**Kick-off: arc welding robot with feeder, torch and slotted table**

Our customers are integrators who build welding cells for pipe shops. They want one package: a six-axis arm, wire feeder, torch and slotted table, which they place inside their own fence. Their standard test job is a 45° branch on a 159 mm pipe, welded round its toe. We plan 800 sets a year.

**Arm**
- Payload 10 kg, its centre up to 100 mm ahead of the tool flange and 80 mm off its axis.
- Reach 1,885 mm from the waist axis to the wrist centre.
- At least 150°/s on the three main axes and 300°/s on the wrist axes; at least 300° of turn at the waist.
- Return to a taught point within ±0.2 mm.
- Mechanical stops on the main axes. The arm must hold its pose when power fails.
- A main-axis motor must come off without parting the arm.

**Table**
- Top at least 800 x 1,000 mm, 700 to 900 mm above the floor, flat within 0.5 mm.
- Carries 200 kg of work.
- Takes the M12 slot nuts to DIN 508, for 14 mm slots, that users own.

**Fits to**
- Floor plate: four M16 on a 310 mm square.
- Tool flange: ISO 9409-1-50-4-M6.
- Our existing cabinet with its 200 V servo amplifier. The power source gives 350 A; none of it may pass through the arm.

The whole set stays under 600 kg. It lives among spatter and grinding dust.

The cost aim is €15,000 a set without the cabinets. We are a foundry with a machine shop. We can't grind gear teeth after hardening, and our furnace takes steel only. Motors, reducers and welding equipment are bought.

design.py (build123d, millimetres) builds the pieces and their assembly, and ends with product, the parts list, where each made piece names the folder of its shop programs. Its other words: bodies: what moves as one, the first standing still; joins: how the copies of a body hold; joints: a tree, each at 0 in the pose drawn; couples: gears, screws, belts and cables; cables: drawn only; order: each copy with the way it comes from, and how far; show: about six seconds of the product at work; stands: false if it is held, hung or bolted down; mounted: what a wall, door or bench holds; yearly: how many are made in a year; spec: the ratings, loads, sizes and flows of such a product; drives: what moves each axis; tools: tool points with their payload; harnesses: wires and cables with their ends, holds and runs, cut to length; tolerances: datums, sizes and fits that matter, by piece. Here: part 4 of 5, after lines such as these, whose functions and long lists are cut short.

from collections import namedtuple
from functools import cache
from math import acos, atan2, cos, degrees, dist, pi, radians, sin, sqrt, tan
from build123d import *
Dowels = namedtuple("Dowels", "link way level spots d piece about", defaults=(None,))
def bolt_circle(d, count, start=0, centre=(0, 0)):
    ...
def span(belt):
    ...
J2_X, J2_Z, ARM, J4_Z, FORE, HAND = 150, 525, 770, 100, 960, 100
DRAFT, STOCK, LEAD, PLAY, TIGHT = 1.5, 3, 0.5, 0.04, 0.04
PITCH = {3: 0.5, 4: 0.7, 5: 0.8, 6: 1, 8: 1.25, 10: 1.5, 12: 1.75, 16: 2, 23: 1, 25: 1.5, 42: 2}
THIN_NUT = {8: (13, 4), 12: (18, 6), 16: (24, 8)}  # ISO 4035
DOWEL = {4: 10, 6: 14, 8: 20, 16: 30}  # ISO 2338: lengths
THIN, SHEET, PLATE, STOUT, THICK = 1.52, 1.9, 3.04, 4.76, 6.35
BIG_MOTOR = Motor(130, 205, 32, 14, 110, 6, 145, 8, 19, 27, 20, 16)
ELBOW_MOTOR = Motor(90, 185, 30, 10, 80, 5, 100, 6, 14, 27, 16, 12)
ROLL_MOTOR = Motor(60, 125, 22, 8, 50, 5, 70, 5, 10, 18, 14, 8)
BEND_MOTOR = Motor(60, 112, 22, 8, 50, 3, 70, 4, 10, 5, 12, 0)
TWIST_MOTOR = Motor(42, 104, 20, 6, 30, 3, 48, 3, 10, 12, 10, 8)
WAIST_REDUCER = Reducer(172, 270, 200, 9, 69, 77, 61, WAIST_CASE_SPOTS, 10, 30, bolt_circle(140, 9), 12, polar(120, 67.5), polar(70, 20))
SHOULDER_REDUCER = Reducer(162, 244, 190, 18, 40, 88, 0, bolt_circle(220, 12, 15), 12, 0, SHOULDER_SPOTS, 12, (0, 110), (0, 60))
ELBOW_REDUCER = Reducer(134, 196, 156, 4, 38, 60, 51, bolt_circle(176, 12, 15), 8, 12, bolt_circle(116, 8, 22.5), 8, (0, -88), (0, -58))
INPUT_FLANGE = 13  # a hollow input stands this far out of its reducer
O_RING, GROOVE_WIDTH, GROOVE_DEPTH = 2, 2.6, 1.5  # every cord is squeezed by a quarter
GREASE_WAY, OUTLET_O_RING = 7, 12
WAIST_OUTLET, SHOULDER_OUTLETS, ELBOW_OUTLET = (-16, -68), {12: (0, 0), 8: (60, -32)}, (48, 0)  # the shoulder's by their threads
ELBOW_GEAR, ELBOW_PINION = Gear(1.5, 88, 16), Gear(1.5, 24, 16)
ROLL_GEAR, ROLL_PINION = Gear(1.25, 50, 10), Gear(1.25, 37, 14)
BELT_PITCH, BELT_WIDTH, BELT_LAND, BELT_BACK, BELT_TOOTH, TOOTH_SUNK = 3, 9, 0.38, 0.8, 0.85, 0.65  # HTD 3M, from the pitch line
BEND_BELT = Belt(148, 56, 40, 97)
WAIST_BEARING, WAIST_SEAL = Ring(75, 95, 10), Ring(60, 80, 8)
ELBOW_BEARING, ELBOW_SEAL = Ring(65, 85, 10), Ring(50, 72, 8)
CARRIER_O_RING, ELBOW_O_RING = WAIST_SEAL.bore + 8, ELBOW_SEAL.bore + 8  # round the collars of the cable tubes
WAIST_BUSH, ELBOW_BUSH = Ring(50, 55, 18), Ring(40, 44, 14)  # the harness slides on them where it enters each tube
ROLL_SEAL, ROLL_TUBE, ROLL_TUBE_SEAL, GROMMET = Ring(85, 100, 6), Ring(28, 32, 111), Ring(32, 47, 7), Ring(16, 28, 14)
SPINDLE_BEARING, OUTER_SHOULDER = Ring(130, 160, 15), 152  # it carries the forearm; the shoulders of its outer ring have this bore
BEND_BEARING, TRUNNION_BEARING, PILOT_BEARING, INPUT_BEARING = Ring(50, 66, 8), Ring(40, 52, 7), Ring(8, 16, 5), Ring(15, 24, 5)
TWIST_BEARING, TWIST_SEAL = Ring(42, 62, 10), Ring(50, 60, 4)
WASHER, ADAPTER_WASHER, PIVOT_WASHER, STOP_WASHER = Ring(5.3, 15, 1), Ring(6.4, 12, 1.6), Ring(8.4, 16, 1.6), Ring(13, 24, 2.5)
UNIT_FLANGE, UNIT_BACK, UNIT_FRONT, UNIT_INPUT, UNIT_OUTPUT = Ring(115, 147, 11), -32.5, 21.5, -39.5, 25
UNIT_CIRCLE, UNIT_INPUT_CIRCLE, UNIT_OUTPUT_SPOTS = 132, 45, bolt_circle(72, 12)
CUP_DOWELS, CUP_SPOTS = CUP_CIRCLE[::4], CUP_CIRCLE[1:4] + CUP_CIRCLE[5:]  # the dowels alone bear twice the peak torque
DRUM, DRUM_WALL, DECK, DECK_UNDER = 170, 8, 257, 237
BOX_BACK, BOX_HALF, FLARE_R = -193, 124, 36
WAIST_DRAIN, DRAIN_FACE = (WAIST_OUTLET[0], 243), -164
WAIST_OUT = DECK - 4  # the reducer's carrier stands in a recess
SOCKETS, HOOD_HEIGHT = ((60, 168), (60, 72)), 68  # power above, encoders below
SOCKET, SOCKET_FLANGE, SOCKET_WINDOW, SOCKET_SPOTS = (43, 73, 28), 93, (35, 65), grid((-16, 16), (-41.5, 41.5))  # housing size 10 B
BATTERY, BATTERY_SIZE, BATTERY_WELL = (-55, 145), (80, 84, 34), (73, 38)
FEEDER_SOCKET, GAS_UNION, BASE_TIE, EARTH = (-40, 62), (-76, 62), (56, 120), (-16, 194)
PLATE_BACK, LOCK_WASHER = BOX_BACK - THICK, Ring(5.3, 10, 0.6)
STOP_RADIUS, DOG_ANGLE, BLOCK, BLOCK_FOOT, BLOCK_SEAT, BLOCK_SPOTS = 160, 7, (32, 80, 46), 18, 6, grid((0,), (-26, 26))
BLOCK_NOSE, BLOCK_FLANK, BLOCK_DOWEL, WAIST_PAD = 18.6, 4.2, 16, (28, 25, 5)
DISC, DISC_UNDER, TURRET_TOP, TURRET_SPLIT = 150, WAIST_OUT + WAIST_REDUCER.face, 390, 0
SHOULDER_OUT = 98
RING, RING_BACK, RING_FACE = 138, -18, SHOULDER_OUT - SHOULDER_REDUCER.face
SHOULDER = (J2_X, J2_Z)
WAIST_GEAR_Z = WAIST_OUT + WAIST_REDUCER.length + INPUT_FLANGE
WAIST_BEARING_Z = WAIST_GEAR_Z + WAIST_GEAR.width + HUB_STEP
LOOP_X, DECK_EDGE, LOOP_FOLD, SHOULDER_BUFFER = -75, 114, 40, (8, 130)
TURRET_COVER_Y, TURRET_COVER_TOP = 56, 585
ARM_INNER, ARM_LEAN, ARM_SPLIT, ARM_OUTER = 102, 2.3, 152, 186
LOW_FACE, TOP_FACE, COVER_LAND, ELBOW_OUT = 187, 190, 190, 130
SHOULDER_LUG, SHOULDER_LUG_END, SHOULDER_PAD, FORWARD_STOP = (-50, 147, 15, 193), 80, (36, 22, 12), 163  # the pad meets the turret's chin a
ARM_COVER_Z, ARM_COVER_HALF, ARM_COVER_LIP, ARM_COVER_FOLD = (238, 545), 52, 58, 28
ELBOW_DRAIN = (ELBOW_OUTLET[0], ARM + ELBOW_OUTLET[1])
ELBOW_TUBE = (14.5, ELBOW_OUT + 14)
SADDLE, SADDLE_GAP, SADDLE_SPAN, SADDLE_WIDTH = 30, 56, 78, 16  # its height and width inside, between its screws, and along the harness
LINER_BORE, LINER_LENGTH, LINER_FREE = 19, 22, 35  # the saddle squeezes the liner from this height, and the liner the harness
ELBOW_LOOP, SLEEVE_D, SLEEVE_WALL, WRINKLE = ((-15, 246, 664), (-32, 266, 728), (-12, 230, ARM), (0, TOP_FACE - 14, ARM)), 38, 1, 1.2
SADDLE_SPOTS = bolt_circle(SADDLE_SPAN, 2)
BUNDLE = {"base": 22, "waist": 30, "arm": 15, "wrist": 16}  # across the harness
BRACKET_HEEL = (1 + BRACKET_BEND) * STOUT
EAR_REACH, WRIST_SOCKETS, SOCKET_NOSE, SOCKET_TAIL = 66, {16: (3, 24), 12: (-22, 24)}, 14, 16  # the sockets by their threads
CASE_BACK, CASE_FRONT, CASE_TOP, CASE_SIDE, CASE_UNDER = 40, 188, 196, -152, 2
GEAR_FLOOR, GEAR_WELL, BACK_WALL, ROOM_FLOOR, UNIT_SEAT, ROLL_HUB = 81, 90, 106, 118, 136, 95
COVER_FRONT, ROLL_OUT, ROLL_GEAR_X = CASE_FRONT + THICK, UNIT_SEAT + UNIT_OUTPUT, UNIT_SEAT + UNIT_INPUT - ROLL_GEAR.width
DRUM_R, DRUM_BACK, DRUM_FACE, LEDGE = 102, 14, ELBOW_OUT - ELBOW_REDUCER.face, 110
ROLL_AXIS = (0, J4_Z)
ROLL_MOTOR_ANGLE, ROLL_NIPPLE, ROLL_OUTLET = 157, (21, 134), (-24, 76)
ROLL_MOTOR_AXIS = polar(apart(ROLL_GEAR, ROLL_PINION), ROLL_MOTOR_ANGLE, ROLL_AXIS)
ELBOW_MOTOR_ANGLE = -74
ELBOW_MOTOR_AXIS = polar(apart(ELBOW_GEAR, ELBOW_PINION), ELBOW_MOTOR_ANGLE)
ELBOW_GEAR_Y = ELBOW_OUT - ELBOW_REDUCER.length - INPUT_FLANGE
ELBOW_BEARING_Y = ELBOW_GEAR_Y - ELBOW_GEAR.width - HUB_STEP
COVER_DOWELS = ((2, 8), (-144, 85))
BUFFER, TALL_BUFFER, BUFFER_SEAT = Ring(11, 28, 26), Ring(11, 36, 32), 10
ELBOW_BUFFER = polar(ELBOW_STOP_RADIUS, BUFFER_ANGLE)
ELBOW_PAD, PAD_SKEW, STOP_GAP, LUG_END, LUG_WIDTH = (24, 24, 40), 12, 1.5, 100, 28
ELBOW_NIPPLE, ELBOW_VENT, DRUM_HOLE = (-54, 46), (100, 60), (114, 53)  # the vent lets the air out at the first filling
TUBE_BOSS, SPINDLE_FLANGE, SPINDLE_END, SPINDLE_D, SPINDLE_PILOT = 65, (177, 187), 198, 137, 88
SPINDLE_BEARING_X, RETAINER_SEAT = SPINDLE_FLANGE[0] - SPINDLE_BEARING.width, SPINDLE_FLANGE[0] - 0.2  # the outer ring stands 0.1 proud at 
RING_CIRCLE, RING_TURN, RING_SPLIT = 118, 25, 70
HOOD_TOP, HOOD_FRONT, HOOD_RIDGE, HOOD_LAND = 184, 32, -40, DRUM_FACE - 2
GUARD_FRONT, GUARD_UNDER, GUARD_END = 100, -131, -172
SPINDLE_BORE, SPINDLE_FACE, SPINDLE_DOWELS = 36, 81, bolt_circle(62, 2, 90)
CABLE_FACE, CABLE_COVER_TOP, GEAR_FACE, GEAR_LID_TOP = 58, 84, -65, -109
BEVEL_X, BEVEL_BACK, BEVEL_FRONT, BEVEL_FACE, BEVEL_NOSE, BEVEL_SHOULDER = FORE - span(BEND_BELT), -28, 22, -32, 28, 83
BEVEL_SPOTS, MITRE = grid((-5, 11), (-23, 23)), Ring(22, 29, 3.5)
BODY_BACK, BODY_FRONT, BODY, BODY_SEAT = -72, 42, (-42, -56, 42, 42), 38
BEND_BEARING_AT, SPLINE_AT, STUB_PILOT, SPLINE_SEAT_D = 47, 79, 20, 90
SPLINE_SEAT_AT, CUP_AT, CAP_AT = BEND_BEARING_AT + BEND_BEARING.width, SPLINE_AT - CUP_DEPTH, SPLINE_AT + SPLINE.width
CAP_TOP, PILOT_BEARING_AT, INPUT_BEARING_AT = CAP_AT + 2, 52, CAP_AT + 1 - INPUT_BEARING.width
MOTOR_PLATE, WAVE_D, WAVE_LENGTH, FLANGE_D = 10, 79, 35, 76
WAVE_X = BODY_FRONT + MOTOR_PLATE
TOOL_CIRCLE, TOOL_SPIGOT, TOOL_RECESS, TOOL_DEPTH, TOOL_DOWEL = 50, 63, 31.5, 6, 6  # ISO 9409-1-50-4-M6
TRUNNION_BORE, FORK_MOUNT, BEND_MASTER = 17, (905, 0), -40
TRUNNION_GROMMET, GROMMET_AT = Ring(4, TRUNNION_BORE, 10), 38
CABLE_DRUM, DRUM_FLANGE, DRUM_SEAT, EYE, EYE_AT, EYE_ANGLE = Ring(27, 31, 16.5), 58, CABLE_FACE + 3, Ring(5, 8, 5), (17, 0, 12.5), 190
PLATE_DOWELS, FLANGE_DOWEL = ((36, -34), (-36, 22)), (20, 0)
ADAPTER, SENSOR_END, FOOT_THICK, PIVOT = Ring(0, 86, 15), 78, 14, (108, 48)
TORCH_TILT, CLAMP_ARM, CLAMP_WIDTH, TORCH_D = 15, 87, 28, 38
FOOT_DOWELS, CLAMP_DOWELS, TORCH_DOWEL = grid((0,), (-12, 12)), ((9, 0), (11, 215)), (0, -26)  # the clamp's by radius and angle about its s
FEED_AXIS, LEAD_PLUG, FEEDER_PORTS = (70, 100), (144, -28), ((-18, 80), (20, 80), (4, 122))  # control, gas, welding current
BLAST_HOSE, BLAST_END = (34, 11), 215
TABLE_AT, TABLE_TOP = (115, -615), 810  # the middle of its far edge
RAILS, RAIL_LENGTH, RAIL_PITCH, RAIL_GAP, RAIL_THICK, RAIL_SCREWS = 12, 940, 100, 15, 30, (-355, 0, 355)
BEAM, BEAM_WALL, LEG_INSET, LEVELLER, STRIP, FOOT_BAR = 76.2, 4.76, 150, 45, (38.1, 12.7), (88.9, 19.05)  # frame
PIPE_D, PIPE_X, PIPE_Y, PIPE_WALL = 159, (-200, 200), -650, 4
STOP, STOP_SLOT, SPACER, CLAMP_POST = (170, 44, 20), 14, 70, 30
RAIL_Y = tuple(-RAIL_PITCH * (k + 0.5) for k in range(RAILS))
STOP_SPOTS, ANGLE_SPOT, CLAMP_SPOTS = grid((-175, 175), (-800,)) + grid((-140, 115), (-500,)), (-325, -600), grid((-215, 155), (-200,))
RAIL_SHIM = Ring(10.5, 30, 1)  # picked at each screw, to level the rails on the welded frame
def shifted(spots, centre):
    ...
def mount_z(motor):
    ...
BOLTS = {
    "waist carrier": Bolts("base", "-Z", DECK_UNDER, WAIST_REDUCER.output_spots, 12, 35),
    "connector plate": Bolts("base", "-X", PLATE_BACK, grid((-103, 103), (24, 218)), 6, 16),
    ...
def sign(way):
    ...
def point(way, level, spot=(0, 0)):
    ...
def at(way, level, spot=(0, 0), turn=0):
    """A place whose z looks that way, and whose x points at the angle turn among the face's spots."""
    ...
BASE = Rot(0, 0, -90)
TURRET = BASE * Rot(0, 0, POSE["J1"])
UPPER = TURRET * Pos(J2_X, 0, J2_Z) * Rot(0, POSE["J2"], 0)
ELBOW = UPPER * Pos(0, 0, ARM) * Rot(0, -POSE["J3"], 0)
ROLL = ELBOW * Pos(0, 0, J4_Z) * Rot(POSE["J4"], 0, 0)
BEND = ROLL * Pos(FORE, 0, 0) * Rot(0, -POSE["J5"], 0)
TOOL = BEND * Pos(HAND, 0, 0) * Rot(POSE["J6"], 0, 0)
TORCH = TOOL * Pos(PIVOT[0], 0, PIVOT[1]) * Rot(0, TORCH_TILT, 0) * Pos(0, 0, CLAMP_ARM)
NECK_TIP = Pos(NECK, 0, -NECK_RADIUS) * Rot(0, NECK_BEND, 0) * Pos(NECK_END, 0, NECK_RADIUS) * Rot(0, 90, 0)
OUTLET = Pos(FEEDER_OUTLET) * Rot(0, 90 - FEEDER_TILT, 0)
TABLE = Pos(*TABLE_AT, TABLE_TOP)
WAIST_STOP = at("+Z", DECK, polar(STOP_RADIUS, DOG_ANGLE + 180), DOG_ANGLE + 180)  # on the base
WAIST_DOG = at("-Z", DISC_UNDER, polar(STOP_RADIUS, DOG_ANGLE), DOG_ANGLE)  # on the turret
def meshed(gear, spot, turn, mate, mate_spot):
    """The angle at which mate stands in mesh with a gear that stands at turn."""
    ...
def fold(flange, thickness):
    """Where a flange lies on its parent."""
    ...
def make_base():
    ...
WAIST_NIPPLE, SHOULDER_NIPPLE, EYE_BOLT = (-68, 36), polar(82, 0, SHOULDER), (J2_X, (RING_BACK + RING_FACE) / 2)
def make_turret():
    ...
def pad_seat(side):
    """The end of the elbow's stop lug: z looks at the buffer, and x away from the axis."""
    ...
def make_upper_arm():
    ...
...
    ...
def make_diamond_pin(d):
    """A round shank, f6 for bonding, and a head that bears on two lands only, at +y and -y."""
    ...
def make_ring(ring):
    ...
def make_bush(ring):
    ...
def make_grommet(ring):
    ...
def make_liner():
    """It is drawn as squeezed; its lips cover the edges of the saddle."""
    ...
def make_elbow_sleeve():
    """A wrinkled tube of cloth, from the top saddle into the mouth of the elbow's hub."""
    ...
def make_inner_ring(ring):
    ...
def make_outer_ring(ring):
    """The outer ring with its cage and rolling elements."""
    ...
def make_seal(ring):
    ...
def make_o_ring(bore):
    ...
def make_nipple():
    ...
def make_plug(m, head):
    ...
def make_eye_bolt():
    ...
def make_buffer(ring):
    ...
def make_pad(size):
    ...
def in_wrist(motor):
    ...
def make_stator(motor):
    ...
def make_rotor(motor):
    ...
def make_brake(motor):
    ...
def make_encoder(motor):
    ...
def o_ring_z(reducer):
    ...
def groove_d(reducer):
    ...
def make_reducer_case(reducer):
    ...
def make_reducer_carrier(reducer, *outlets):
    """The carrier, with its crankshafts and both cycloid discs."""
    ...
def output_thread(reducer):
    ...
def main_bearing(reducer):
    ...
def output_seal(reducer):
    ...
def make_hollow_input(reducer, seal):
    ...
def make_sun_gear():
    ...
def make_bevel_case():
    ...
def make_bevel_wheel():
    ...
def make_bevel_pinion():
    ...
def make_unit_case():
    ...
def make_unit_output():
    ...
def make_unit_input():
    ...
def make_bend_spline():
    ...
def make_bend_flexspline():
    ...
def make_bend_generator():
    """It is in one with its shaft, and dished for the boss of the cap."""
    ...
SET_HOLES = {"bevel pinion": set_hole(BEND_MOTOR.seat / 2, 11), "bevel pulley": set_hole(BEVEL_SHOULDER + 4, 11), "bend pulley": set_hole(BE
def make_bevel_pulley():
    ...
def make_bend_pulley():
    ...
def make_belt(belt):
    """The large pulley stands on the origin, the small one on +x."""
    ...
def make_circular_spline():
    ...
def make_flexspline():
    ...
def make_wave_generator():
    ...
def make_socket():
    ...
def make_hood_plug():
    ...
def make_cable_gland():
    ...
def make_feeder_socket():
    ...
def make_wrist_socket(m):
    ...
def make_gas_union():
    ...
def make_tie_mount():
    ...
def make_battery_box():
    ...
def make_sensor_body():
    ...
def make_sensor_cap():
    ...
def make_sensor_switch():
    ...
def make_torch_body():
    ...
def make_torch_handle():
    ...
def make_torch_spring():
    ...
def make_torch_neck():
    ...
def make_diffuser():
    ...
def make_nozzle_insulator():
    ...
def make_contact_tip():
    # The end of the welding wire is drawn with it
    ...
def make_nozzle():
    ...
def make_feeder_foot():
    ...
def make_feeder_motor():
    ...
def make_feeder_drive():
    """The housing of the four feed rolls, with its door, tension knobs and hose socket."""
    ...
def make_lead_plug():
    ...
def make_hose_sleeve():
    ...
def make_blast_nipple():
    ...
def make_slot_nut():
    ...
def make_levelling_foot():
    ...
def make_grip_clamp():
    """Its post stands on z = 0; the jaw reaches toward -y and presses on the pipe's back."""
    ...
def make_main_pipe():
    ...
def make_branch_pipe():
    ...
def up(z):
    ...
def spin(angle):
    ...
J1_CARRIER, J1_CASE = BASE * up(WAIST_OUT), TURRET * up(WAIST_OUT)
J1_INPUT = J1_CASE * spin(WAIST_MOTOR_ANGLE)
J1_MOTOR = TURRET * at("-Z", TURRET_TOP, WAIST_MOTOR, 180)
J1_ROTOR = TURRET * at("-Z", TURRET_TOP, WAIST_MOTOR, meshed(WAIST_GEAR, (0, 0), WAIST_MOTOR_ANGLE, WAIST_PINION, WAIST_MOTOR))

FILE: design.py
J2_CARRIER, J2_CASE = UPPER * at("-Y", SHOULDER_OUT), TURRET * at("-Y", SHOULDER_OUT, SHOULDER)
J2_MOTOR = TURRET * at("+Y", RING_BACK, SHOULDER, 180)
J3_CARRIER, J3_CASE = UPPER * at("-Y", ELBOW_OUT, (0, ARM)), ELBOW * at("-Y", ELBOW_OUT)
J3_INPUT = J3_CASE * spin(ELBOW_MOTOR_ANGLE)
J3_MOTOR = ELBOW * at("+Y", DRUM_BACK, ELBOW_MOTOR_AXIS, 180)
J3_ROTOR = ELBOW * at("+Y", DRUM_BACK, ELBOW_MOTOR_AXIS, meshed(ELBOW_GEAR, (0, 0), ELBOW_MOTOR_ANGLE, ELBOW_PINION, ELBOW_MOTOR_AXIS))
J4_AXIS, J4_SPINDLE = ELBOW * at("+X", 0, ROLL_AXIS), ROLL * at("+X", 0)
J4_INPUT = J4_AXIS * spin(ROLL_MOTOR_ANGLE)
J4_MOTOR = ELBOW * at("+X", TUBE_BOSS, ROLL_MOTOR_AXIS, 180)
J4_ROTOR = ELBOW * at("+X", TUBE_BOSS, ROLL_MOTOR_AXIS, meshed(ROLL_GEAR, ROLL_AXIS, ROLL_MOTOR_ANGLE, ROLL_PINION, ROLL_MOTOR_AXIS))
J5_RIGHT, J5_LEFT, J5_HUB = ROLL * at("-Y", 0, (FORE, 0), 180), ROLL * at("+Y", 0, (FORE, 0)), BEND * at("-Y", 0)
J5_BEVEL = J5_RIGHT * Pos(span(BEND_BELT), 0, 0)
J5_MOTOR = ROLL * at("+X", BEVEL_X + BEVEL_BACK)
J6_MOTOR, J6_UNIT, J6_FLANGE = BEND * at("+X", BODY_FRONT, turn=270), BEND * at("+X", WAVE_X), TOOL * at("+X", 0)
ARM_COVER = UPPER * at("+Y", COVER_LAND, turn=180)
LIPS = [ARM_COVER * fold(lip, SHEET) * Pos(ARM_COVER_HALF, LIP_HOLES[0][1], 0) for lip in SHEETS["arm cover"][1].flanges]
LOOP = TURRET * up(TURRET_TOP) * fold(SHEETS["loop bracket"][1].flanges[0], SHEET) * Pos(LOOP_HALF, LOOP_LIP, 0)
SADDLES = [LOOP * up(SHEET + SADDLE), *(lip * Rot(0, 180, 0) * up(SADDLE) for lip in LIPS)]
SADDLE_NUTS = [lip * at("-Z", -under, spot) for lip, under in zip((LOOP, *LIPS), (0, THIN, THIN)) for spot in SADDLE_SPOTS]
BRACKETS = [(BASE * at("+X", BOX_BACK, BASE_TIE, 180), "base"), (TURRET * at("+Z", TURRET_TOP, turn=180), "waist"),  # each on its bundle's axis
            (ELBOW * at("-Y", DRUM_BACK, turn=180), "arm"), (ELBOW * at("-X", TUBE_BOSS, ROLL_AXIS, 90), "wrist")]
BRACKET_FEET = [axis * Pos(BUNDLE[bundle] / 2 + BRACKET_HEEL, 0, 0) for axis, bundle in BRACKETS]
SOCKET_TONGUE = SHEETS["socket bracket"][1].flanges[0]
SOCKET_SEATS = {m: BRACKET_FEET[3] * fold(SOCKET_TONGUE, STOUT) * fold(SOCKET_TONGUE.panel.flanges[0], STOUT) * Pos(*spot, STOUT) for m, spot in WRIST_SOCKETS.items()}
MOUNTS = [*(frame * at("+X", motor.side / 2, (0, mount_z(motor)), 270) for frame, motor in ((J5_MOTOR, BEND_MOTOR), (J6_MOTOR, TWIST_MOTOR))), ROLL * at("+Y", CABLE_FACE, FORK_MOUNT, 180)]
FEEDER = ELBOW * up(CASE_TOP + PLATE)
COIL_DRUM = BEND * at("+Y", DRUM_SEAT, turn=EYE_ANGLE)
LINKS = {"base": BASE, "waist stop": BASE * WAIST_STOP, "table": TABLE, "turret": TURRET, "waist dog": TURRET * WAIST_DOG, "waist input": TURRET, "loop lip": LOOP,
         "upper arm": UPPER, "lower lip": LIPS[0], "upper lip": LIPS[1], "elbow": ELBOW, "elbow input": ELBOW, "roll input": J4_INPUT, "feeder": FEEDER,
         "forearm": ROLL, "wrist": BEND, "tool": TOOL, "torch": TORCH}
PIPE = TABLE * Pos(0, PIPE_Y, PIPE_D / 2)
NIPPLES = [TURRET * at("+Z", TURRET_TOP, WAIST_NIPPLE), TURRET * at("-Y", RING_BACK, SHOULDER_NIPPLE), ELBOW * at("-Y", DRUM_BACK, ELBOW_NIPPLE),
           ELBOW * at("-X", TUBE_BOSS, ROLL_NIPPLE)]
PLUGS = [BASE * at("-Y", DRAIN_FACE, WAIST_DRAIN), ELBOW * at("+Y", DRUM_FACE, ELBOW_VENT), ELBOW * at("-X", TUBE_BOSS, ROLL_OUTLET)]
OUTLET_FACES = [J1_CARRIER * Pos(*WAIST_OUTLET), *(J2_CARRIER * Pos(*spot) for spot in SHOULDER_OUTLETS.values()), J3_CARRIER * Pos(*ELBOW_OUTLET)]
IN_GLAND, UNDER_CARRIER = up(GROOVE_DEPTH / 2), up(-GROOVE_DEPTH / 2)
LARGE_NUTS = [*(rotor * up(BIG_MOTOR.shoulder + BIG_MOTOR.seat) for rotor in (J1_ROTOR, J2_MOTOR)), *(TABLE * at("-Z", LEVELLER - TABLE_TOP, spot) for spot in LEG_SPOTS),
              SOCKET_SEATS[16] * at("-Z", -STOUT)]
SMALL_NUTS = [J4_ROTOR * up(ROLL_MOTOR.shoulder + ROLL_MOTOR.seat), J6_MOTOR * up(TWIST_MOTOR.shoulder + TWIST_MOTOR.seat)]
SET_SCREWS = [hub * at(hole.way, BEND_MOTOR.shaft / 2 + 6, hole.spots[0]) for hub, hole in zip((J5_MOTOR * up(BEND_MOTOR.shoulder), J5_BEVEL, J5_RIGHT), SET_HOLES.values())]
RING_HALVES = [ELBOW * at("+X", COVER_FRONT, ROLL_AXIS, RING_SPLIT + half) for half in (0, 180)]
WAIST_PADS = [LINKS["waist stop"] * Pos(0, sign(way) * BLOCK_NOSE / 2, (BLOCK_FOOT + BLOCK[2]) / 2) * spin(sign(way) * BLOCK_FLANK) * at(way, 0) for way in ("+Y", "-Y")]
LUG_FACE = UPPER * Pos(SHOULDER_LUG[2], ARM_SPLIT, (SHOULDER_LUG[1] + SHOULDER_LUG[3]) / 2) * spin(-DRAFT)

# ---- Dowels: they clock every joint from the base to the torch but the wide screw circles of the strain wave reducers
DOWELS = {
    "waist carrier": Dowels("base", "+Z", WAIST_OUT, (WAIST_REDUCER.output_pin,), 8, "Base", (0, 0)),
    "waist stop": Dowels("waist stop", "+Z", 0, ((0, 0),), BLOCK_DOWEL, "Base"),
    "waist dog": Dowels("waist dog", "+Z", 0, ((0, 0),), BLOCK_DOWEL, "Turret"),
    "waist case": Dowels("turret", "-Z", DISC_UNDER, (WAIST_REDUCER.case_pin,), 8, "Turret", (0, 0)),
    "shoulder case": Dowels("turret", "+Y", RING_FACE, shifted([SHOULDER_REDUCER.case_pin], SHOULDER), 8, "Turret", SHOULDER),
    "shoulder hub": Dowels("upper arm", "-Y", SHOULDER_OUT, (SHOULDER_REDUCER.output_pin,), 8, "Upper arm", (0, 0)),
    "elbow hub": Dowels("upper arm", "-Y", ELBOW_OUT, shifted([ELBOW_REDUCER.output_pin], (0, ARM)), 8, "Upper arm", (0, ARM)),
    "elbow case": Dowels("elbow", "+Y", DRUM_FACE, (ELBOW_REDUCER.case_pin,), 8, "Elbow housing", (0, 0)),
    "gear cover": Dowels("elbow", "+X", COVER_FRONT - DOWEL[6] / 2, COVER_DOWELS, 6, "Elbow housing", COVER_DOWELS[0]),
    "spindle": Dowels("forearm", "+X", SPINDLE_END, SPINDLE_DOWELS, 6, "Spindle", SPINDLE_DOWELS[0]),
    "bend hub": Dowels("wrist", "+Y", -BODY_SEAT, CUP_DOWELS, 6, "Bend hub"),
    "bend cup": Dowels("wrist", "-Y", -CUP_AT, CUP_DOWELS, 6, "Bend hub"),
    "motor plate": Dowels("wrist", "+X", BODY_FRONT, PLATE_DOWELS, 4, "Wrist body", PLATE_DOWELS[0]),
    "flange": Dowels("tool", "-X", FLANGE_BACK, (FLANGE_DOWEL,), 4, "Tool flange", (0, 0)),
    "adapter": Dowels("tool", "+X", 0, ((0, TOOL_CIRCLE / 2),), TOOL_DOWEL, "Tool flange"),
    "torch foot": Dowels("tool", "-X", SENSOR_END, FOOT_DOWELS, 4, "Torch foot", FOOT_DOWELS[0]),
    "torch pivot": Dowels("tool", "-Y", CLAMP_HALF, PIVOT_DOWELS, 4, "Torch foot", PIVOT_DOWELS[0]),
    "torch": Dowels("torch", "-X", -CLAMP_WIDTH / 2, (TORCH_DOWEL,), 4, "Torch clamp", (0, 0)),
}
# Both dowels of the J5 hub carry torque and stay round; their holes are reamed in one set-up and gauged
TOLERANCES = {piece: {"features": [{"at": list(point(axis, level, spot)), "size": "H7", "position": 0.02} for spot in CUP_DOWELS]}
              for piece, axis, level in (("Bend hub", "Z", BODY_SEAT + 3), ("Wrist body", "Y", 3 - BODY_SEAT))}


def bearing_places(case, reducer):
    return [case * up(z) for z in (reducer.start + 9, reducer.length - 16)]


def placed(places, piece):
    return [place * piece for place in places]


def screws(m, length):
    return placed([LINKS[b.link] * at(b.way, b.seat, spot) for b in BOLTS.values() if (b.m, b.length) == (m, length) for spot in b.spots], make_screw(m, length))


def washers(ring, *names):
    return placed([LINKS[b.link] * at(b.way, b.seat, spot) * up(-ring.width) for b in map(BOLTS.get, names) for spot in b.spots], make_ring(ring))


def round_spots(pins):
    return pins.spots[:-1] if pins.about else pins.spots


def dowels(d):
    return placed([LINKS[p.link] * at(p.way, p.level, spot) * up(-DOWEL[d] / 2) for p in DOWELS.values() if p.d == d for spot in round_spots(p)], make_dowel(d))


def diamond_pins(d):
    return placed([LINKS[p.link] * at(p.way, p.level, (u, v), degrees(atan2(v - p.about[1], u - p.about[0]))) * up(-DOWEL[d] / 2)
                   for p in DOWELS.values() if p.d == d and p.about for u, v in p.spots[-1:]], make_diamond_pin(d))


if __name__ == "__main__":
    assembly = Compound(children=[
        BASE * make_base(),  # Base-1
        J1_CARRIER * make_waist_tube(),  # Waist tube-1
        BASE * up(DECK_UNDER) * make_bush(WAIST_BUSH),  # Waist cable bush-1
        BASE * at("+X", PLATE_BACK) * make_connector_plate(),  # Connector plate-1
        BASE * at("-X", PLATE_BACK, SOCKETS[0]) * make_socket(),  # Power socket-1
        BASE * at("-X", PLATE_BACK - SOCKET[2], SOCKETS[0]) * make_hood_plug(),  # Power plug-1
        BASE * at("-X", PLATE_BACK, SOCKETS[1]) * make_socket(),  # Socket-1
        BASE * at("-X", PLATE_BACK - SOCKET[2], SOCKETS[1]) * make_hood_plug(),  # Controller plug-1
        *placed([BASE * at("-X", PLATE_BACK - SOCKET[2] - HOOD_HEIGHT, spot) for spot in SOCKETS], make_cable_gland()),  # Cable gland
        BASE * at("-X", PLATE_BACK, BATTERY) * make_battery_box(),  # Battery box-1
        BASE * at("-X", PLATE_BACK, FEEDER_SOCKET) * make_feeder_socket(),  # Feeder socket-1
        BASE * at("-X", PLATE_BACK, GAS_UNION) * make_gas_union(),  # Gas union-1
        BASE * at("+X", BOX_BACK, EARTH) * make_ring(LOCK_WASHER),  # Earth lock washer-1
        *placed([LINKS["waist stop"], LINKS["waist dog"]], make_stop_block()),  # Stop block
        *placed(WAIST_PADS, make_pad(WAIST_PAD)),  # Waist pad
        TURRET * at("+Z", TURRET_TOP, SHOULDER_BUFFER) * make_buffer(TALL_BUFFER),  # Shoulder buffer-1
        LUG_FACE * at("+X", 0, (SHOULDER_LUG_END + 1 + SHOULDER_PAD[1] / 2 - ARM_SPLIT, 0), 90) * make_pad(SHOULDER_PAD),  # Shoulder pad-1
        ELBOW * at("+Y", DRUM_FACE, ELBOW_BUFFER) * make_buffer(BUFFER),  # Buffer-1
        *placed([UPPER * pad_seat(side) for side in (1, -1)], make_pad(ELBOW_PAD)),  # Elbow pad
        J1_CARRIER * make_reducer_carrier(WAIST_REDUCER, WAIST_OUTLET),  # Waist reducer carrier-1
        J1_CARRIER * UNDER_CARRIER * make_o_ring(CARRIER_O_RING),  # Carrier O-ring-1
        *placed([face * UNDER_CARRIER for face in OUTLET_FACES], make_o_ring(OUTLET_O_RING)),  # Outlet O-ring
        J1_CASE * make_reducer_case(WAIST_REDUCER),  # Waist reducer case-1
        *placed(bearing_places(J1_CASE, WAIST_REDUCER), make_ring(main_bearing(WAIST_REDUCER))),  # Waist main bearing
        J1_CASE * up(WAIST_REDUCER.start) * make_seal(output_seal(WAIST_REDUCER)),  # Waist oil seal-1
        J1_CASE * up(o_ring_z(WAIST_REDUCER)) * make_o_ring(groove_d(WAIST_REDUCER)),  # Waist O-ring-1
        J1_INPUT * make_hollow_input(WAIST_REDUCER, WAIST_SEAL),  # Waist reducer input-1
        J1_INPUT * up(WAIST_GEAR_Z - WAIST_OUT) * make_waist_gear(),  # Waist gear-1
        TURRET * up(WAIST_BEARING_Z) * make_inner_ring(WAIST_BEARING),  # Waist gear bearing inner ring-1
        TURRET * up(WAIST_BEARING_Z) * make_outer_ring(WAIST_BEARING),  # Waist gear bearing outer ring-1
        TURRET * at("-Z", WAIST_BEARING_Z + WAIST_BEARING.width + 1 + WAIST_SEAL.width) * make_seal(WAIST_SEAL),  # Waist tube seal-1
        TURRET * make_turret(),  # Turret-1
        *placed([J1_MOTOR, J2_MOTOR], make_stator(BIG_MOTOR)),  # Main motor stator
        *placed([J1_ROTOR, J2_MOTOR], make_rotor(BIG_MOTOR)),  # Main motor rotor
        *placed([J1_MOTOR, J2_MOTOR], make_brake(BIG_MOTOR)),  # Main motor brake
        *placed([J1_MOTOR, J2_MOTOR], make_encoder(BIG_MOTOR)),  # Main motor encoder
        *placed([J1_MOTOR * IN_GLAND, J2_MOTOR * IN_GLAND], make_o_ring(BIG_MOTOR.pilot)),  # Main motor O-ring
        J1_ROTOR * up(BIG_MOTOR.shoulder) * make_waist_pinion(),  # Waist pinion-1
        *placed(LARGE_NUTS, make_nut(16)),  # Nut M16
        TURRET * at("-Y", TURRET_COVER_Y) * make_turret_cover(),  # Turret cover-1
        TURRET * at("+Z", J2_Z + RING - 2, EYE_BOLT) * make_eye_bolt(),  # Eye bolt-1
        J2_CARRIER * make_reducer_carrier(SHOULDER_REDUCER, *SHOULDER_OUTLETS.values()),  # Shoulder reducer carrier-1
        J2_CASE * make_reducer_case(SHOULDER_REDUCER),  # Shoulder reducer case-1
        *placed(bearing_places(J2_CASE, SHOULDER_REDUCER), make_ring(main_bearing(SHOULDER_REDUCER))),  # Shoulder main bearing
        J2_CASE * up(SHOULDER_REDUCER.start) * make_seal(output_seal(SHOULDER_REDUCER)),  # Shoulder oil seal-1
        J2_CASE * up(o_ring_z(SHOULDER_REDUCER)) * make_o_ring(groove_d(SHOULDER_REDUCER)),  # Shoulder O-ring-1
        J2_MOTOR * up(BIG_MOTOR.shoulder) * make_sun_gear(),  # Shoulder reducer input-1
        UPPER * make_upper_arm(),  # Upper arm-1
        UPPER * at("-Y", LOW_FACE + STOUT) * make_shoulder_plate(),  # Shoulder plate-1
        UPPER * at("-Y", TOP_FACE + STOUT) * make_elbow_plate(),  # Elbow plate-1
        ARM_COVER * make_arm_cover(),  # Arm cover-1
        *placed(SADDLES, make_saddle()),  # Saddle
        *placed(SADDLES, make_liner()),  # Saddle liner
        UPPER * make_elbow_sleeve(),  # Elbow sleeve-1
        *placed(SADDLE_NUTS, make_lock_nut(5)),  # Lock nut M5
        TURRET * up(TURRET_TOP) * make_loop_bracket(),  # Loop bracket-1
        BRACKET_FEET[0] * make_long_bracket(),  # Long bracket-1
        BRACKET_FEET[1] * make_cable_bracket(),  # Cable bracket-1
        BRACKET_FEET[2] * make_hub_bracket(),  # Hub bracket-1
        BRACKET_FEET[3] * make_socket_bracket(),  # Socket bracket-1
        SOCKET_SEATS[16] * make_wrist_socket(16),  # Wrist power socket-1
        SOCKET_SEATS[12] * make_wrist_socket(12),  # Wrist signal socket-1
        *placed(MOUNTS, make_tie_mount()),  # Tie mount
        J3_CARRIER * make_elbow_tube(),  # Elbow tube-1
        UPPER * at("-Y", ELBOW_TUBE[1] + 2, (0, ARM)) * make_bush(ELBOW_BUSH),  # Elbow cable bush-1
        J3_CARRIER * make_reducer_carrier(ELBOW_REDUCER, ELBOW_OUTLET),  # Elbow reducer carrier-1
        J3_CARRIER * UNDER_CARRIER * make_o_ring(ELBOW_O_RING),  # Elbow carrier O-ring-1
        J3_CASE * make_reducer_case(ELBOW_REDUCER),  # Elbow reducer case-1
        *placed(bearing_places(J3_CASE, ELBOW_REDUCER), make_ring(main_bearing(ELBOW_REDUCER))),  # Elbow main bearing
        J3_CASE * up(ELBOW_REDUCER.start) * make_seal(output_seal(ELBOW_REDUCER)),  # Elbow oil seal-1
        J3_CASE * up(o_ring_z(ELBOW_REDUCER)) * make_o_ring(groove_d(ELBOW_REDUCER)),  # Elbow O-ring-1
        J3_INPUT * make_hollow_input(ELBOW_REDUCER, ELBOW_SEAL),  # Elbow reducer input-1
        J3_INPUT * up(ELBOW_OUT - ELBOW_GEAR_Y) * make_elbow_gear(),  # Elbow gear-1
        ELBOW * at("-Y", ELBOW_BEARING_Y) * make_inner_ring(ELBOW_BEARING),  # Elbow gear bearing inner ring-1
        ELBOW * at("-Y", ELBOW_BEARING_Y) * make_outer_ring(ELBOW_BEARING),  # Elbow gear bearing outer ring-1
        ELBOW * at("+Y", ELBOW_BEARING_Y - ELBOW_BEARING.width - 1 - ELBOW_SEAL.width) * make_seal(ELBOW_SEAL),  # Elbow tube seal-1
        ELBOW * make_elbow_housing(),  # Elbow housing-1
        J3_MOTOR * make_stator(ELBOW_MOTOR),  # Elbow motor stator-1
        J3_ROTOR * make_rotor(ELBOW_MOTOR),  # Elbow motor rotor-1
        J3_MOTOR * make_brake(ELBOW_MOTOR),  # Elbow motor brake-1
        J3_MOTOR * make_encoder(ELBOW_MOTOR),  # Elbow motor encoder-1
        J3_MOTOR * IN_GLAND * make_o_ring(ELBOW_MOTOR.pilot),  # Elbow motor O-ring-1
        J3_ROTOR * up(ELBOW_MOTOR.shoulder) * make_elbow_pinion(),  # Elbow pinion-1
        *placed([J3_ROTOR * up(ELBOW_MOTOR.shoulder + ELBOW_MOTOR.seat), BASE * at("+X", BOX_BACK, GAS_UNION), SOCKET_SEATS[12] * at("-Z", -STOUT)], make_nut(12)),  # Nut M12
        J4_MOTOR * make_stator(ROLL_MOTOR),  # Roll motor stator-1
        J4_ROTOR * make_rotor(ROLL_MOTOR),  # Roll motor rotor-1
        J4_MOTOR * make_brake(ROLL_MOTOR),  # Roll motor brake-1
        J4_MOTOR * make_encoder(ROLL_MOTOR),  # Roll motor encoder-1
        J4_MOTOR * IN_GLAND * make_o_ring(ROLL_MOTOR.pilot),  # Roll motor O-ring-1
        J4_ROTOR * up(ROLL_MOTOR.shoulder) * make_roll_pinion(),  # Roll pinion-1
        *placed(SMALL_NUTS, make_nut(8)),  # Nut M8
        J4_INPUT * up(ROLL_GEAR_X) * make_roll_gear(),  # Roll gear-1
        J4_INPUT * up(UNIT_SEAT) * make_unit_input(),  # Roll reducer input-1
        J4_AXIS * up(UNIT_SEAT) * make_unit_case(),  # Roll reducer case-1
        J4_SPINDLE * up(UNIT_SEAT) * make_unit_output(),  # Roll reducer output-1
        J4_AXIS * up(UNIT_SEAT) * UNDER_CARRIER * make_o_ring(UNIT_FLANGE.bore),  # Roll O-ring-1
        J4_AXIS * up(GEAR_FLOOR) * make_roll_tube(),  # Roll tube-1
        J4_AXIS * up(TUBE_BOSS) * make_grommet(GROMMET),  # Grommet-1
        J4_SPINDLE * make_roll_flange(),  # Roll flange-1
        J4_SPINDLE * at("-Z", ROLL_OUT + 3 + ROLL_TUBE_SEAL.width) * make_seal(ROLL_TUBE_SEAL),  # Roll tube seal-1
        J4_SPINDLE * up(SPINDLE_BEARING_X) * make_inner_ring(SPINDLE_BEARING),  # Spindle bearing inner ring-1
        J4_AXIS * up(SPINDLE_BEARING_X) * make_outer_ring(SPINDLE_BEARING),  # Spindle bearing outer ring-1
        J4_AXIS * up(SPINDLE_FLANGE[0]) * make_bearing_retainer(),  # Bearing retainer-1
        J4_SPINDLE * make_spindle(),  # Spindle-1
        ELBOW * at("-X", COVER_FRONT, ROLL_AXIS) * make_seal(ROLL_SEAL),  # Spindle oil seal-1
        ELBOW * at("+X", CASE_FRONT) * make_gear_cover(),  # Gear cover-1
        *placed(RING_HALVES, make_seal_ring()),  # Seal ring

        ELBOW * up(HOOD_TOP - PLATE) * make_hood(),  # Hood-1
        ELBOW * at("+X", GUARD_FRONT) * make_guard(),  # Guard-1
        ROLL * make_forearm(),  # Forearm-1
        ROLL * make_cable_cover(),  # Cable cover-1
        ROLL * make_gear_lid(),  # Gear lid-1
        J5_MOTOR * make_stator(BEND_MOTOR),  # Bend motor stator-1
        J5_MOTOR * make_rotor(BEND_MOTOR),  # Bend motor rotor-1
        J5_MOTOR * make_brake(BEND_MOTOR),  # Bend motor brake-1
        J5_MOTOR * make_encoder(BEND_MOTOR),  # Bend motor encoder-1
        ROLL * Pos(BEVEL_X, 0, 0) * make_bevel_case(),  # Bevel case-1
        J5_MOTOR * up(BEND_MOTOR.shoulder) * make_bevel_pinion(),  # Bevel pinion-1
        J5_BEVEL * make_bevel_wheel(),  # Bevel wheel-1
        J5_BEVEL * make_bevel_pulley(),  # Bevel pulley-1
        J5_RIGHT * make_belt(BEND_BELT),  # Bend belt-1
        J5_RIGHT * make_bend_pulley(),  # Bend pulley-1
        *placed(SET_SCREWS, make_set_screw()),  # Set screw
        *washers(WASHER, "bevel box"),  # Washer
        J5_RIGHT * make_bend_generator(),  # Bend wave generator-1
        J5_RIGHT * make_bend_spline(),  # Bend circular spline-1
        J5_HUB * up(CUP_AT) * make_bend_flexspline(),  # Bend flexspline-1
        J5_RIGHT * make_spline_seat(),  # Spline seat-1
        J5_RIGHT * make_spline_cap(),  # Spline cap-1
        J5_RIGHT * up(INPUT_BEARING_AT) * make_inner_ring(INPUT_BEARING),  # Input bearing inner ring-1
        J5_RIGHT * up(INPUT_BEARING_AT) * make_outer_ring(INPUT_BEARING),  # Input bearing outer ring-1
        J5_RIGHT * up(PILOT_BEARING_AT) * make_inner_ring(PILOT_BEARING),  # Pilot bearing inner ring-1
        J5_RIGHT * up(PILOT_BEARING_AT) * make_outer_ring(PILOT_BEARING),  # Pilot bearing outer ring-1
        J5_HUB * make_bend_hub(),  # Bend hub-1
        J5_HUB * make_bend_spacer(),  # Bend spacer-1
        J5_RIGHT * up(BEND_BEARING_AT) * make_inner_ring(BEND_BEARING),  # Bend bearing inner ring-1
        J5_RIGHT * up(BEND_BEARING_AT) * make_outer_ring(BEND_BEARING),  # Bend bearing outer ring-1
        BEND * at("+Y", 0) * make_trunnion(),  # Trunnion-1
        COIL_DRUM * make_cable_drum(),  # Cable drum-1
        BEND * at("+Y", GROMMET_AT) * make_grommet(TRUNNION_GROMMET),  # Trunnion grommet-1
        J5_LEFT * up(CABLE_FACE - TRUNNION_BEARING.width) * make_inner_ring(TRUNNION_BEARING),  # Trunnion bearing inner ring-1
        J5_LEFT * up(CABLE_FACE - TRUNNION_BEARING.width) * make_outer_ring(TRUNNION_BEARING),  # Trunnion bearing outer ring-1
        BEND * make_wrist_body(),  # Wrist body-1
        BEND * make_motor_plate(),  # Motor plate-1
        J6_MOTOR * make_stator(TWIST_MOTOR),  # Twist motor stator-1
        J6_MOTOR * make_rotor(TWIST_MOTOR),  # Twist motor rotor-1
        J6_MOTOR * make_brake(TWIST_MOTOR),  # Twist motor brake-1
        J6_MOTOR * make_encoder(TWIST_MOTOR),  # Twist motor encoder-1
        J6_UNIT * make_circular_spline(),  # Circular spline-1
        J6_FLANGE * up(WAVE_X - HAND) * make_flexspline(),  # Flexspline-1
        J6_MOTOR * up(TWIST_MOTOR.shoulder) * make_wave_generator(),  # Wave generator-1
        J6_UNIT * up(18) * make_ring(TWIST_BEARING),  # Crossed roller bearing-1
        J6_UNIT * at("-Z", 32) * make_seal(TWIST_SEAL),  # Twist oil seal-1
        J6_FLANGE * make_tool_flange(),  # Tool flange-1
        J6_FLANGE * make_adapter(),  # Adapter-1
        *washers(ADAPTER_WASHER, "adapter"),  # Washer M6
        J6_FLANGE * make_sensor_body(),  # Sensor body-1
        J6_FLANGE * make_sensor_cap(),  # Sensor cap-1
        J6_FLANGE * make_sensor_switch(),  # Sensor switch-1
        TOOL * make_torch_foot(),  # Torch foot-1
        TORCH * make_torch_clamp(),  # Torch clamp-1
        *washers(PIVOT_WASHER, "torch pivot"),  # Washer M8
        TORCH * at("+X", 0) * make_torch_body(),  # Torch body-1
        TORCH * at("+X", 0, turn=270) * make_torch_handle(),  # Torch handle-1
        TORCH * at("+X", 0) * make_torch_spring(),  # Torch hose support-1
        TORCH * make_torch_neck(),  # Torch neck-1
        TORCH * NECK_TIP * make_diffuser(),  # Diffuser-1
        TORCH * NECK_TIP * make_contact_tip(),  # Contact tip-1
        TORCH * NECK_TIP * make_nozzle_insulator(),  # Nozzle insulator-1
        TORCH * NECK_TIP * make_nozzle(),  # Nozzle-1
        ELBOW * up(CASE_TOP) * make_feeder_bracket(),  # Feeder bracket-1
        FEEDER * make_feeder_foot(),  # Feeder foot-1
        *placed([ELBOW * at("-Z", CASE_TOP, spot) for spot in BOLTS["feeder"].spots], make_lock_nut(6)),  # Lock nut M6
        FEEDER * make_feeder_motor(),  # Feeder motor-1
        FEEDER * make_feeder_drive(),  # Feeder drive-1
        ELBOW * OUTLET * make_hose_sleeve(),  # Hose sleeve-1
        ELBOW * OUTLET * Pos(*BLAST_HOSE, BLAST_END) * make_blast_nipple(),  # Blast nipple-1
        FEEDER * Pos(*LEAD_PLUG) * make_lead_plug(),  # Torch lead plug-1
        *placed(NIPPLES, make_nipple()),  # Grease nipple
        *placed(PLUGS, make_plug(12, 3)),  # Grease plug
        UPPER * at("+Y", LOW_FACE, SHOULDER_OUTLETS[12]) * make_plug(12, 12),  # Seal bolt-1
        *placed([UPPER * at("+Y", LOW_FACE, SHOULDER_OUTLETS[8]), UPPER * at("+Y", TOP_FACE, ELBOW_DRAIN)], make_plug(8, 10)),  # Small seal bolt
        *placed([TABLE * Pos(0, y, 0) for y in RAIL_Y], make_rail()),  # Rail
        *placed([TABLE * at("-Z", -RAIL_THICK, spot) for spot in BOLTS["rails"].spots], make_ring(RAIL_SHIM)),  # Rail shim
        *placed([TABLE * at("-Y", -RAIL_GAP / 2, (x, FRAME_TOP + STRIP[1] / 2)) for x in RAIL_SCREWS], make_bearer_strip()),  # Bearer strip
        *placed([TABLE * at("-Y", -RAIL_GAP / 2, (x, FRAME_TOP - BEAM / 2)) for x in RAIL_SCREWS], make_bearer()),  # Bearer
        *placed([TABLE * at("+X", -CROSS_LENGTH / 2, (y, FRAME_TOP - 1.5 * BEAM)) for _, y in LEG_SPOTS[:2]], make_cross_beam()),  # Cross beam
        *placed([TABLE * at("+Z", LEVELLER + FOOT_BAR[1] - TABLE_TOP, spot) for spot in LEG_SPOTS], make_leg()),  # Leg
        *placed([TABLE * at("-Y", y + FOOT_BAR[0] / 2, (x, LEVELLER + FOOT_BAR[1] / 2 - TABLE_TOP)) for x, y in LEG_SPOTS], make_foot_plate()),  # Foot plate
        *placed([TABLE * at("+Z", -TABLE_TOP, spot) for spot in LEG_SPOTS], make_levelling_foot()),  # Levelling foot
        *placed([TABLE * at("+Z", 0, spot) for spot in (*STOP_SPOTS, ANGLE_SPOT, *CLAMP_SPOTS)], make_slot_nut()),  # Slot nut
        *placed([TABLE * at("+Z", 0, spot) for spot in STOP_SPOTS], make_spacer()),  # Spacer
        *placed([TABLE * at("+Z", SPACER, (x, PIPE_Y), 90 if y > PIPE_Y else -90) * Pos(PIPE_D / 2, 0, 0) for x, y in STOP_SPOTS], make_flat_stop()),  # Flat stop
        TABLE * Pos(PIPE_X[0], ANGLE_SPOT[1], 0) * make_angle_stop(),  # Angle stop-1
        *washers(STOP_WASHER, "stops", "angle stop"),  # Washer M12
        *placed([TABLE * at("+Z", 0, spot) for spot in CLAMP_SPOTS], make_grip_clamp()),  # Grip clamp
        PIPE * make_main_pipe(),  # Main pipe-1
        PIPE * make_branch_pipe(),  # Branch pipe-1
        *dowels(4),  # Dowel 4x10
        *dowels(6),  # Dowel 6x14
        *dowels(16),  # Dowel 16x30
        *diamond_pins(4),  # Diamond pin 4x10
        *diamond_pins(6),  # Diamond pin 6x14
        *diamond_pins(8),  # Diamond pin 8x20
        *screws(3, 8),  # Screw M3x8
        *screws(3, 12),  # Screw M3x12
        *screws(4, 8),  # Screw M4x8
        *screws(4, 10),  # Screw M4x10
        *screws(4, 12),  # Screw M4x12
        *screws(4, 16),  # Screw M4x16
        *screws(4, 25),  # Screw M4x25
        *screws(4, 45),  # Screw M4x45
        *screws(5, 8),  # Screw M5x8
        *screws(5, 10),  # Screw M5x10
        *screws(5, 12),  # Screw M5x12
        *screws(5, 16),  # Screw M5x16
        *screws(5, 20),  # Screw M5x20
        *screws(5, 35),  # Screw M5x35
        *screws(5, 45),  # Screw M5x45
        *screws(6, 12),  # Screw M6x12
        *screws(6, 16),  # Screw M6x16
        *screws(6, 20),  # Screw M6x20
        *screws(8, 16),  # Screw M8x16
        *screws(8, 25),  # Screw M8x25
        *screws(8, 30),  # Screw M8x30
        *screws(8, 35),  # Screw M8x35
        *screws(8, 80),  # Screw M8x80
        *screws(10, 25),  # Screw M10x25
        *screws(10, 30),  # Screw M10x30
        *screws(10, 45),  # Screw M10x45
        *screws(12, 25),  # Screw M12x25
        *screws(12, 35),  # Screw M12x35
        *screws(12, 40),  # Screw M12x40
        *screws(12, 45),  # Screw M12x45
        *screws(12, 110),  # Screw M12x110
        *screws(12, 120),  # Screw M12x120
    ])


# ---- Pieces
YELLOW, BLACK, STEEL = "#f5cf0a paint", "#17171a paint", "ground steel"
IRON, CAST, GEAR_STEEL, DC01, S235, ALLOY = "cast iron", "aluminium A356", "case-hardening steel 16MnCr5", "steel DC01", "mild steel S235", "aluminium 6061-T6"
S355 = "structural steel S355"
TEMPER = "T6"  # of all aluminium castings, before machining: 8 hours at 540 C, quenched in hot water, aged 4 hours at 155 C; yield 165 MPa at least


def made(material, finish, *names):
    return {name: {"folder": name.lower().replace(" ", "_"), "material": material, "finish": finish} for name in names}


def bought(what, finish, grams, material="steel", threads=()):
    return {"bought": what, "finish": finish, "material": material, "grams": grams, **({"threads": list(threads)} if threads else {})}


def thread(m, way, level, spots, depth, male=False):
    return [{"male": male, "d": m, "pitch": PITCH[m], "from": list(point(way, level, s)), "to": list(point(way, level - sign(way) * depth, s))} for s in spots]


def stud(m, level, length):
    return thread(m, "+Z", level, [(0, 0)], length, True)


def motor_pieces(name, motor, rating, grams):
    what = f"AC servomotor 200 V, {rating} at most, {motor.side} frame, with spring-applied brake and absolute encoder"
    nut = THIN_NUT[motor.nut][1] + 1 if motor.nut else 0
    mount = thread(4, "+X", motor.side / 2, [(0, mount_z(motor))], 7) if in_wrist(motor) else ()
    return {f"{name} motor stator": bought(what, BLACK, round(0.6 * grams), threads=mount), f"{name} motor brake": bought(what, "zinc steel", round(0.15 * grams)),
            f"{name} motor rotor": bought(what, STEEL, round(0.21 * grams), threads=stud(motor.nut, motor.shoulder + motor.seat + nut, nut + 0.5) if nut else ()),
            f"{name} motor encoder": bought(what, "#c8161d plastic", round(0.04 * grams), "PBT-GF30")}


def reducer_pieces(name, reducer, what, grams, seal=None):
    gear = thread(5, "+Z", reducer.length + INPUT_FLANGE, bolt_circle(seal.bore + 42, 6), 11) if seal else ()
    return {f"{name} reducer case": bought(what, BLACK, round(0.41 * grams)), f"{name} main bearing": bought(what, STEEL, round(0.03 * grams)),
            f"{name} reducer carrier": bought(what, "blackened steel", round(0.47 * grams), threads=thread(reducer.output_m, "-Z", 0, reducer.output_spots, output_thread(reducer))),
            f"{name} reducer input": bought(what, STEEL, round((0.06 if seal else 0.015) * grams), threads=gear), f"{name} oil seal": bought(what, "black rubber", 40, "rubber NBR"),
            f"{name} O-ring": {"bought": f"ORING {groove_d(reducer)}x{O_RING}"}}


def bearing_pieces(name, what, grams):
    return {f"{name} bearing inner ring": bought(what, STEEL, round(0.35 * grams)), f"{name} bearing outer ring": bought(what, STEEL, round(0.65 * grams))}


def seal_piece(ring, grams):
    return bought(f"rotary shaft seal {ring.bore} x {ring.d} x {ring.width}, type A, nbr", "black rubber", grams, "rubber NBR")


def set_thread(name):
    hole = SET_HOLES[name]
    return thread(hole.d, hole.way, hole.level, hole.spots, hole.level - BEND_MOTOR.shaft / 2)


def pulley_piece(teeth, grams, threads=()):
    return bought(f"toothed pulley HTD 3M, {teeth} teeth, for a {BELT_WIDTH} mm belt, finish-bored", "aluminium", grams, "aluminium", threads)


ROLL_UNIT = "hollow strain wave reducer unit, size 32, 50 to 1, 76 N m, sealed, with preloaded crossed roller bearing for 580 N m of tilt"
BEVEL_UNIT = "right-angle spiral bevel gearbox 1 to 1, 5 N m, 60 frame, sealed, 6 arcmin"
BEND_UNIT = "strain wave reducer cup set, size 25, 50 to 1, 51 N m, wave generator with shaft"
WAVE_UNIT = "strain wave reducer unit, size 17, 50 to 1, 16 N m, with crossed roller bearing and seal"
SENSOR_UNIT, TORCH_UNIT = "torch collision sensor with cut-out switch", "robot MIG torch 350 A, 35 degree neck"
CONNECTOR_SET = "heavy-duty connector set, size 10 B, 42 crimp contacts, 250 V 10 A: bulkhead housing with locking levers, and hood"
POWER_SET = "heavy-duty modular connector set, size 10 B, 6 crimp contacts of 40 A and 25 of 10 A, 7 earth terminals, 250 V: bulkhead housing with locking levers, and hood"
FEEDER_UNIT = "four-roll wire feeder 48 V, 1 to 25 m a minute, with hose coupling"
GLAND_THREAD = thread(25, "+Z", HOOD_HEIGHT, [(0, 0)], 10)
PIECES = {
    **made(IRON, YELLOW, "Base", "Turret"),
    **made(CAST, YELLOW, "Upper arm", "Elbow housing", "Forearm", "Cable cover", "Gear lid", "Wrist body"),
    **made(GEAR_STEEL, STEEL, "Waist gear", "Waist pinion", "Elbow gear", "Elbow pinion", "Roll gear", "Roll pinion"),
    **made("alloy steel 42CrMo4", STEEL, "Spindle"),
    **made("steel C45", "blackened steel", "Roll flange", "Bend hub", "Bend spacer", "Spline cap", "Trunnion", "Tool flange", "Waist tube", "Elbow tube", "Roll tube"),
    **made("steel C45", YELLOW, "Stop block"),
    **made(DC01, YELLOW, "Saddle", "Seal ring"),
    **made(S235, YELLOW, "Connector plate"),
    **made(S355, YELLOW, "Turret cover", "Arm cover", "Hood", "Guard", "Loop bracket", "Shoulder plate", "Elbow plate"),
    **made(S355, "zinc steel", "Cable bracket", "Hub bracket", "Long bracket", "Socket bracket", "Bearing retainer"),
    **made(S355, BLACK, "Feeder bracket"),
    **made(ALLOY, BLACK, "Motor plate"),
    **made(ALLOY, YELLOW, "Gear cover"),
    **made(ALLOY, "aluminium", "Spline seat", "Torch foot", "Torch clamp"),
    **made("phenolic laminate", "#c9c6bd plastic", "Adapter"),
    **made("PA12", "white plastic", "Cable drum"),
    **made(S235, "zinc steel", "Spacer", "Flat stop"),
    **made(IRON, "zinc steel", "Angle stop"),
    **made(IRON, IRON, "Rail"),
    **made(S235, "#3c3f45 paint", "Bearer", "Cross beam", "Leg", "Foot plate", "Bearer strip"),
    **motor_pieces("Main", BIG_MOTOR, "2.5 kW, 8 N m, 4500 rpm", 9800),
    **motor_pieces("Elbow", ELBOW_MOTOR, "1 kW, 4 N m, 4000 rpm", 4800),
    **motor_pieces("Roll", ROLL_MOTOR, "0.5 kW, 1.3 N m, 4000 rpm", 1700),
    **motor_pieces("Bend", BEND_MOTOR, "0.4 kW, 0.95 N m, 4000 rpm", 1400),
    **motor_pieces("Twist", TWIST_MOTOR, "0.2 kW, 0.42 N m, 4500 rpm", 750),
    **reducer_pieces("Waist", WAIST_REDUCER, "hollow cycloidal reducer 36.75 to 1, 980 N m, with angular-contact main bearings", 19500, WAIST_SEAL),
    **reducer_pieces("Shoulder", SHOULDER_REDUCER, "cycloidal reducer 161 to 1, 1078 N m, with angular-contact main bearings", 17400),
    **reducer_pieces("Elbow", ELBOW_REDUCER, "hollow cycloidal reducer 36.57 to 1, 412 N m, with angular-contact main bearings", 9500, ELBOW_SEAL),
    "Roll reducer case": bought(ROLL_UNIT, "blackened steel", 3060),
    "Roll reducer output": bought(ROLL_UNIT, STEEL, 900, threads=thread(5, "+Z", UNIT_OUTPUT, UNIT_OUTPUT_SPOTS, 8)),
    "Roll reducer input": bought(ROLL_UNIT, STEEL, 400, threads=thread(4, "-Z", UNIT_INPUT, BOLTS["roll gear"].spots, 7)),
    "Bevel case": bought(BEVEL_UNIT, "aluminium", 480, "aluminium", thread(4, "-X", BEVEL_BACK, BOLTS["bend motor"].spots, 9) + thread(5, "-Y", BEVEL_FACE, BEVEL_SPOTS, 12)),
    "Bevel wheel": bought(BEVEL_UNIT, STEEL, 150),
    "Bevel pinion": bought(BEVEL_UNIT, STEEL, 28, threads=set_thread("bevel pinion")),
    "Bend circular spline": bought(BEND_UNIT, "blackened steel", 180),
    "Bend flexspline": bought(BEND_UNIT, "blackened steel", 90),
    "Bend wave generator": bought(BEND_UNIT, STEEL, 200),
    "Bevel pulley": pulley_piece(BEND_BELT.small, 40, set_thread("bevel pulley")),
    "Bend pulley": pulley_piece(BEND_BELT.large, 55, set_thread("bend pulley")),
    "Bend belt": bought(f"toothed belt HTD {BELT_PITCH * BEND_BELT.teeth}-3M-{BELT_WIDTH}, glass cord", "black rubber", 10, "rubber"),
    "Circular spline": bought(WAVE_UNIT, BLACK, 380, threads=thread(4, "-Z", 0, BOLTS["wave unit"].spots, 10)),
    "Flexspline": bought(WAVE_UNIT, "blackened steel", 200, threads=thread(4, "+Z", WAVE_LENGTH, BOLTS["flange"].spots, 11)),
    "Wave generator": bought(WAVE_UNIT, STEEL, 70),
    "Crossed roller bearing": bought(WAVE_UNIT, STEEL, 110),
    "Twist oil seal": bought(WAVE_UNIT, "black rubber", 5, "rubber NBR"),
    **bearing_pieces("Waist gear", "deep groove ball bearing 6815, 75 x 95 x 10", 150),
    **bearing_pieces("Elbow gear", "deep groove ball bearing 6813, 65 x 85 x 10", 130),
    **bearing_pieces("Spindle", "sealed crossed roller bearing, preloaded, 130 x 160 x 15, for 1,800 N m of tilt", 720),
    **bearing_pieces("Bend", "sealed crossed roller bearing, preloaded, 50 x 66 x 8", 80),
    **bearing_pieces("Trunnion", "sealed deep groove ball bearing 6808-2RS, 40 x 52 x 7", 33),
    **bearing_pieces("Pilot", "sealed deep groove ball bearing 688-2RS, 8 x 16 x 5", 4),
    **bearing_pieces("Input", "sealed deep groove ball bearing 6802-2RS, 15 x 24 x 5", 7),
    "Waist tube seal": seal_piece(WAIST_SEAL, 38),
    "Elbow tube seal": seal_piece(ELBOW_SEAL, 36),
    "Roll tube seal": seal_piece(ROLL_TUBE_SEAL, 14),
    "Spindle oil seal": seal_piece(ROLL_SEAL, 26),
    **{f"{name} O-ring": {"bought": f"ORING {bore}x{O_RING}"} for name, bore in (
        ("Main motor", BIG_MOTOR.pilot), ("Elbow motor", ELBOW_MOTOR.pilot), ("Carrier", CARRIER_O_RING), ("Elbow carrier", ELBOW_O_RING),
        ("Roll motor", ROLL_MOTOR.pilot), ("Roll", UNIT_FLANGE.bore), ("Outlet", OUTLET_O_RING))},
    "Rail shim": bought(f"shim ring {RAIL_SHIM.bore} x {RAIL_SHIM.d}, steel, 0.1 to 2 thick", "bright steel", 5),
    **{f"{name} cable bush": bought(f"flanged polymer bush {ring.bore} x {ring.d} x {ring.width}", "black plastic", grams, "PA6")
       for name, ring, grams in (("Waist", WAIST_BUSH, 10), ("Elbow", ELBOW_BUSH, 6))},
    "Grommet": bought("split rubber grommet 28 x 14, for a bundle of 16", "black rubber", 7, "rubber NBR"),
    "Trunnion grommet": bought("split rubber grommet 17 x 10, gripping 4 to 5", "black rubber", 3, "rubber NBR"),
    "Saddle liner": bought(f"split rubber clamp insert {SADDLE_GAP} x {LINER_FREE} x {LINER_LENGTH}, 50 Shore A, gripping 20 to 23", "black rubber", 35, "rubber NBR"),
    "Elbow sleeve": bought(f"spatter-proof cloth sleeve {SLEEVE_D} x 280, with hook-and-loop seam and tie cord", "#8b8b8e fabric", 25, "fabric"),
    "Buffer": bought("stop buffer 28 x 26, urethane on a steel cup with a full foot", "#26262a plastic", 65),
    "Shoulder buffer": bought("stop buffer 36 x 32, urethane on a steel foot", "#26262a plastic", 90),
    **{f"{name} pad": bought("stop pad {} x {} x {}, urethane 95 Shore A".format(*size), "black rubber", grams, "polyurethane")
       for name, size, grams in (("Waist", WAIST_PAD, 4), ("Shoulder", SHOULDER_PAD, 11), ("Elbow", ELBOW_PAD, 27))},
    "Socket": bought(CONNECTOR_SET, "#a9adb2 paint", 220, "aluminium"),
    "Controller plug": bought(CONNECTOR_SET, "#4a4c50 paint", 240, "aluminium", GLAND_THREAD),
    "Power socket": bought(POWER_SET, "#a9adb2 paint", 260, "aluminium"),
    "Power plug": bought(POWER_SET, "#4a4c50 paint", 280, "aluminium", GLAND_THREAD),
    "Cable gland": bought("cable gland M25 x 1.5, nickel-plated brass", "nickel", 60, "brass", stud(25, 0, 9)),
    "Feeder socket": bought("M23 flange receptacle, 12 crimp contacts, 8 A", "nickel", 60, "brass"),
    "Wrist power socket": bought("M17 bulkhead receptacle, metal, IP67, 12 contacts, 250 V 5 A, potted", "nickel", 35, "brass", stud(16, 0, SOCKET_TAIL)),
    "Wrist signal socket": bought("M12 bulkhead receptacle, screened, IP67, 12 contacts, potted", "nickel", 18, "brass", stud(12, 0, SOCKET_TAIL)),
    "Gas union": bought("bulkhead union M12, hose tail to push-in 4", "brass", 30, "brass", stud(12, 0, 22)),
    "Tie mount": bought("screw-down cable tie mount, M4", "white plastic", 1, "PA6"),
    "Torch lead plug": bought("M23 angled plug, 6 contacts", "nickel", 90, "brass", thread(23, "+Z", 56, [(0, 0)], 9)),
    "Battery box": bought("battery box with four 1.5 V D cells, changed from outside, with a Micro-Fit socket for six encoders", "black plastic", 660, "ABS"),
    "Eye bolt": bought("eye bolt DIN580 M12, 340 kg, steel C15E", YELLOW, 163, threads=stud(12, 0, 20.5)),
    "Grease nipple": bought("cone-head grease nipple M6, short", "zinc steel", 3, threads=stud(6, 0, 5.5)),
    "Grease plug": bought("screw plug M12 with bonded seal, hexagon socket 6", "blackened steel", 14, threads=stud(12, 0, 12)),
    "Seal bolt": bought("seal bolt M12 x 12 with bonded seal, hexagon socket 6", "blackened steel", 30, threads=stud(12, 0, 12)),
    "Small seal bolt": bought("seal bolt M8 x 8 with bonded seal, hexagon socket 6", "blackened steel", 12, threads=stud(8, 0, 8)),
    "Set screw": {"bought": "ISO4026 M4x6", "finish": "blackened steel"},
    **{f"Washer M{m}": {"bought": f"ISO7089 M{m}", "finish": "blackened steel"} for m in (6, 8)},
    "Washer M12": {"bought": "ISO7089 M12", "finish": "zinc steel"},
    "Washer": bought("large washer ISO 7093 M5", "zinc steel", 1.5),
    "Earth lock washer": bought("toothed lock washer DIN 6797 A, M5", "zinc steel", 0.3),
    **{f"Dowel {p.d}x{DOWEL[p.d]}": {"bought": f"ISO2338 {p.d}x{DOWEL[p.d]}"} for p in DOWELS.values() if round_spots(p)},
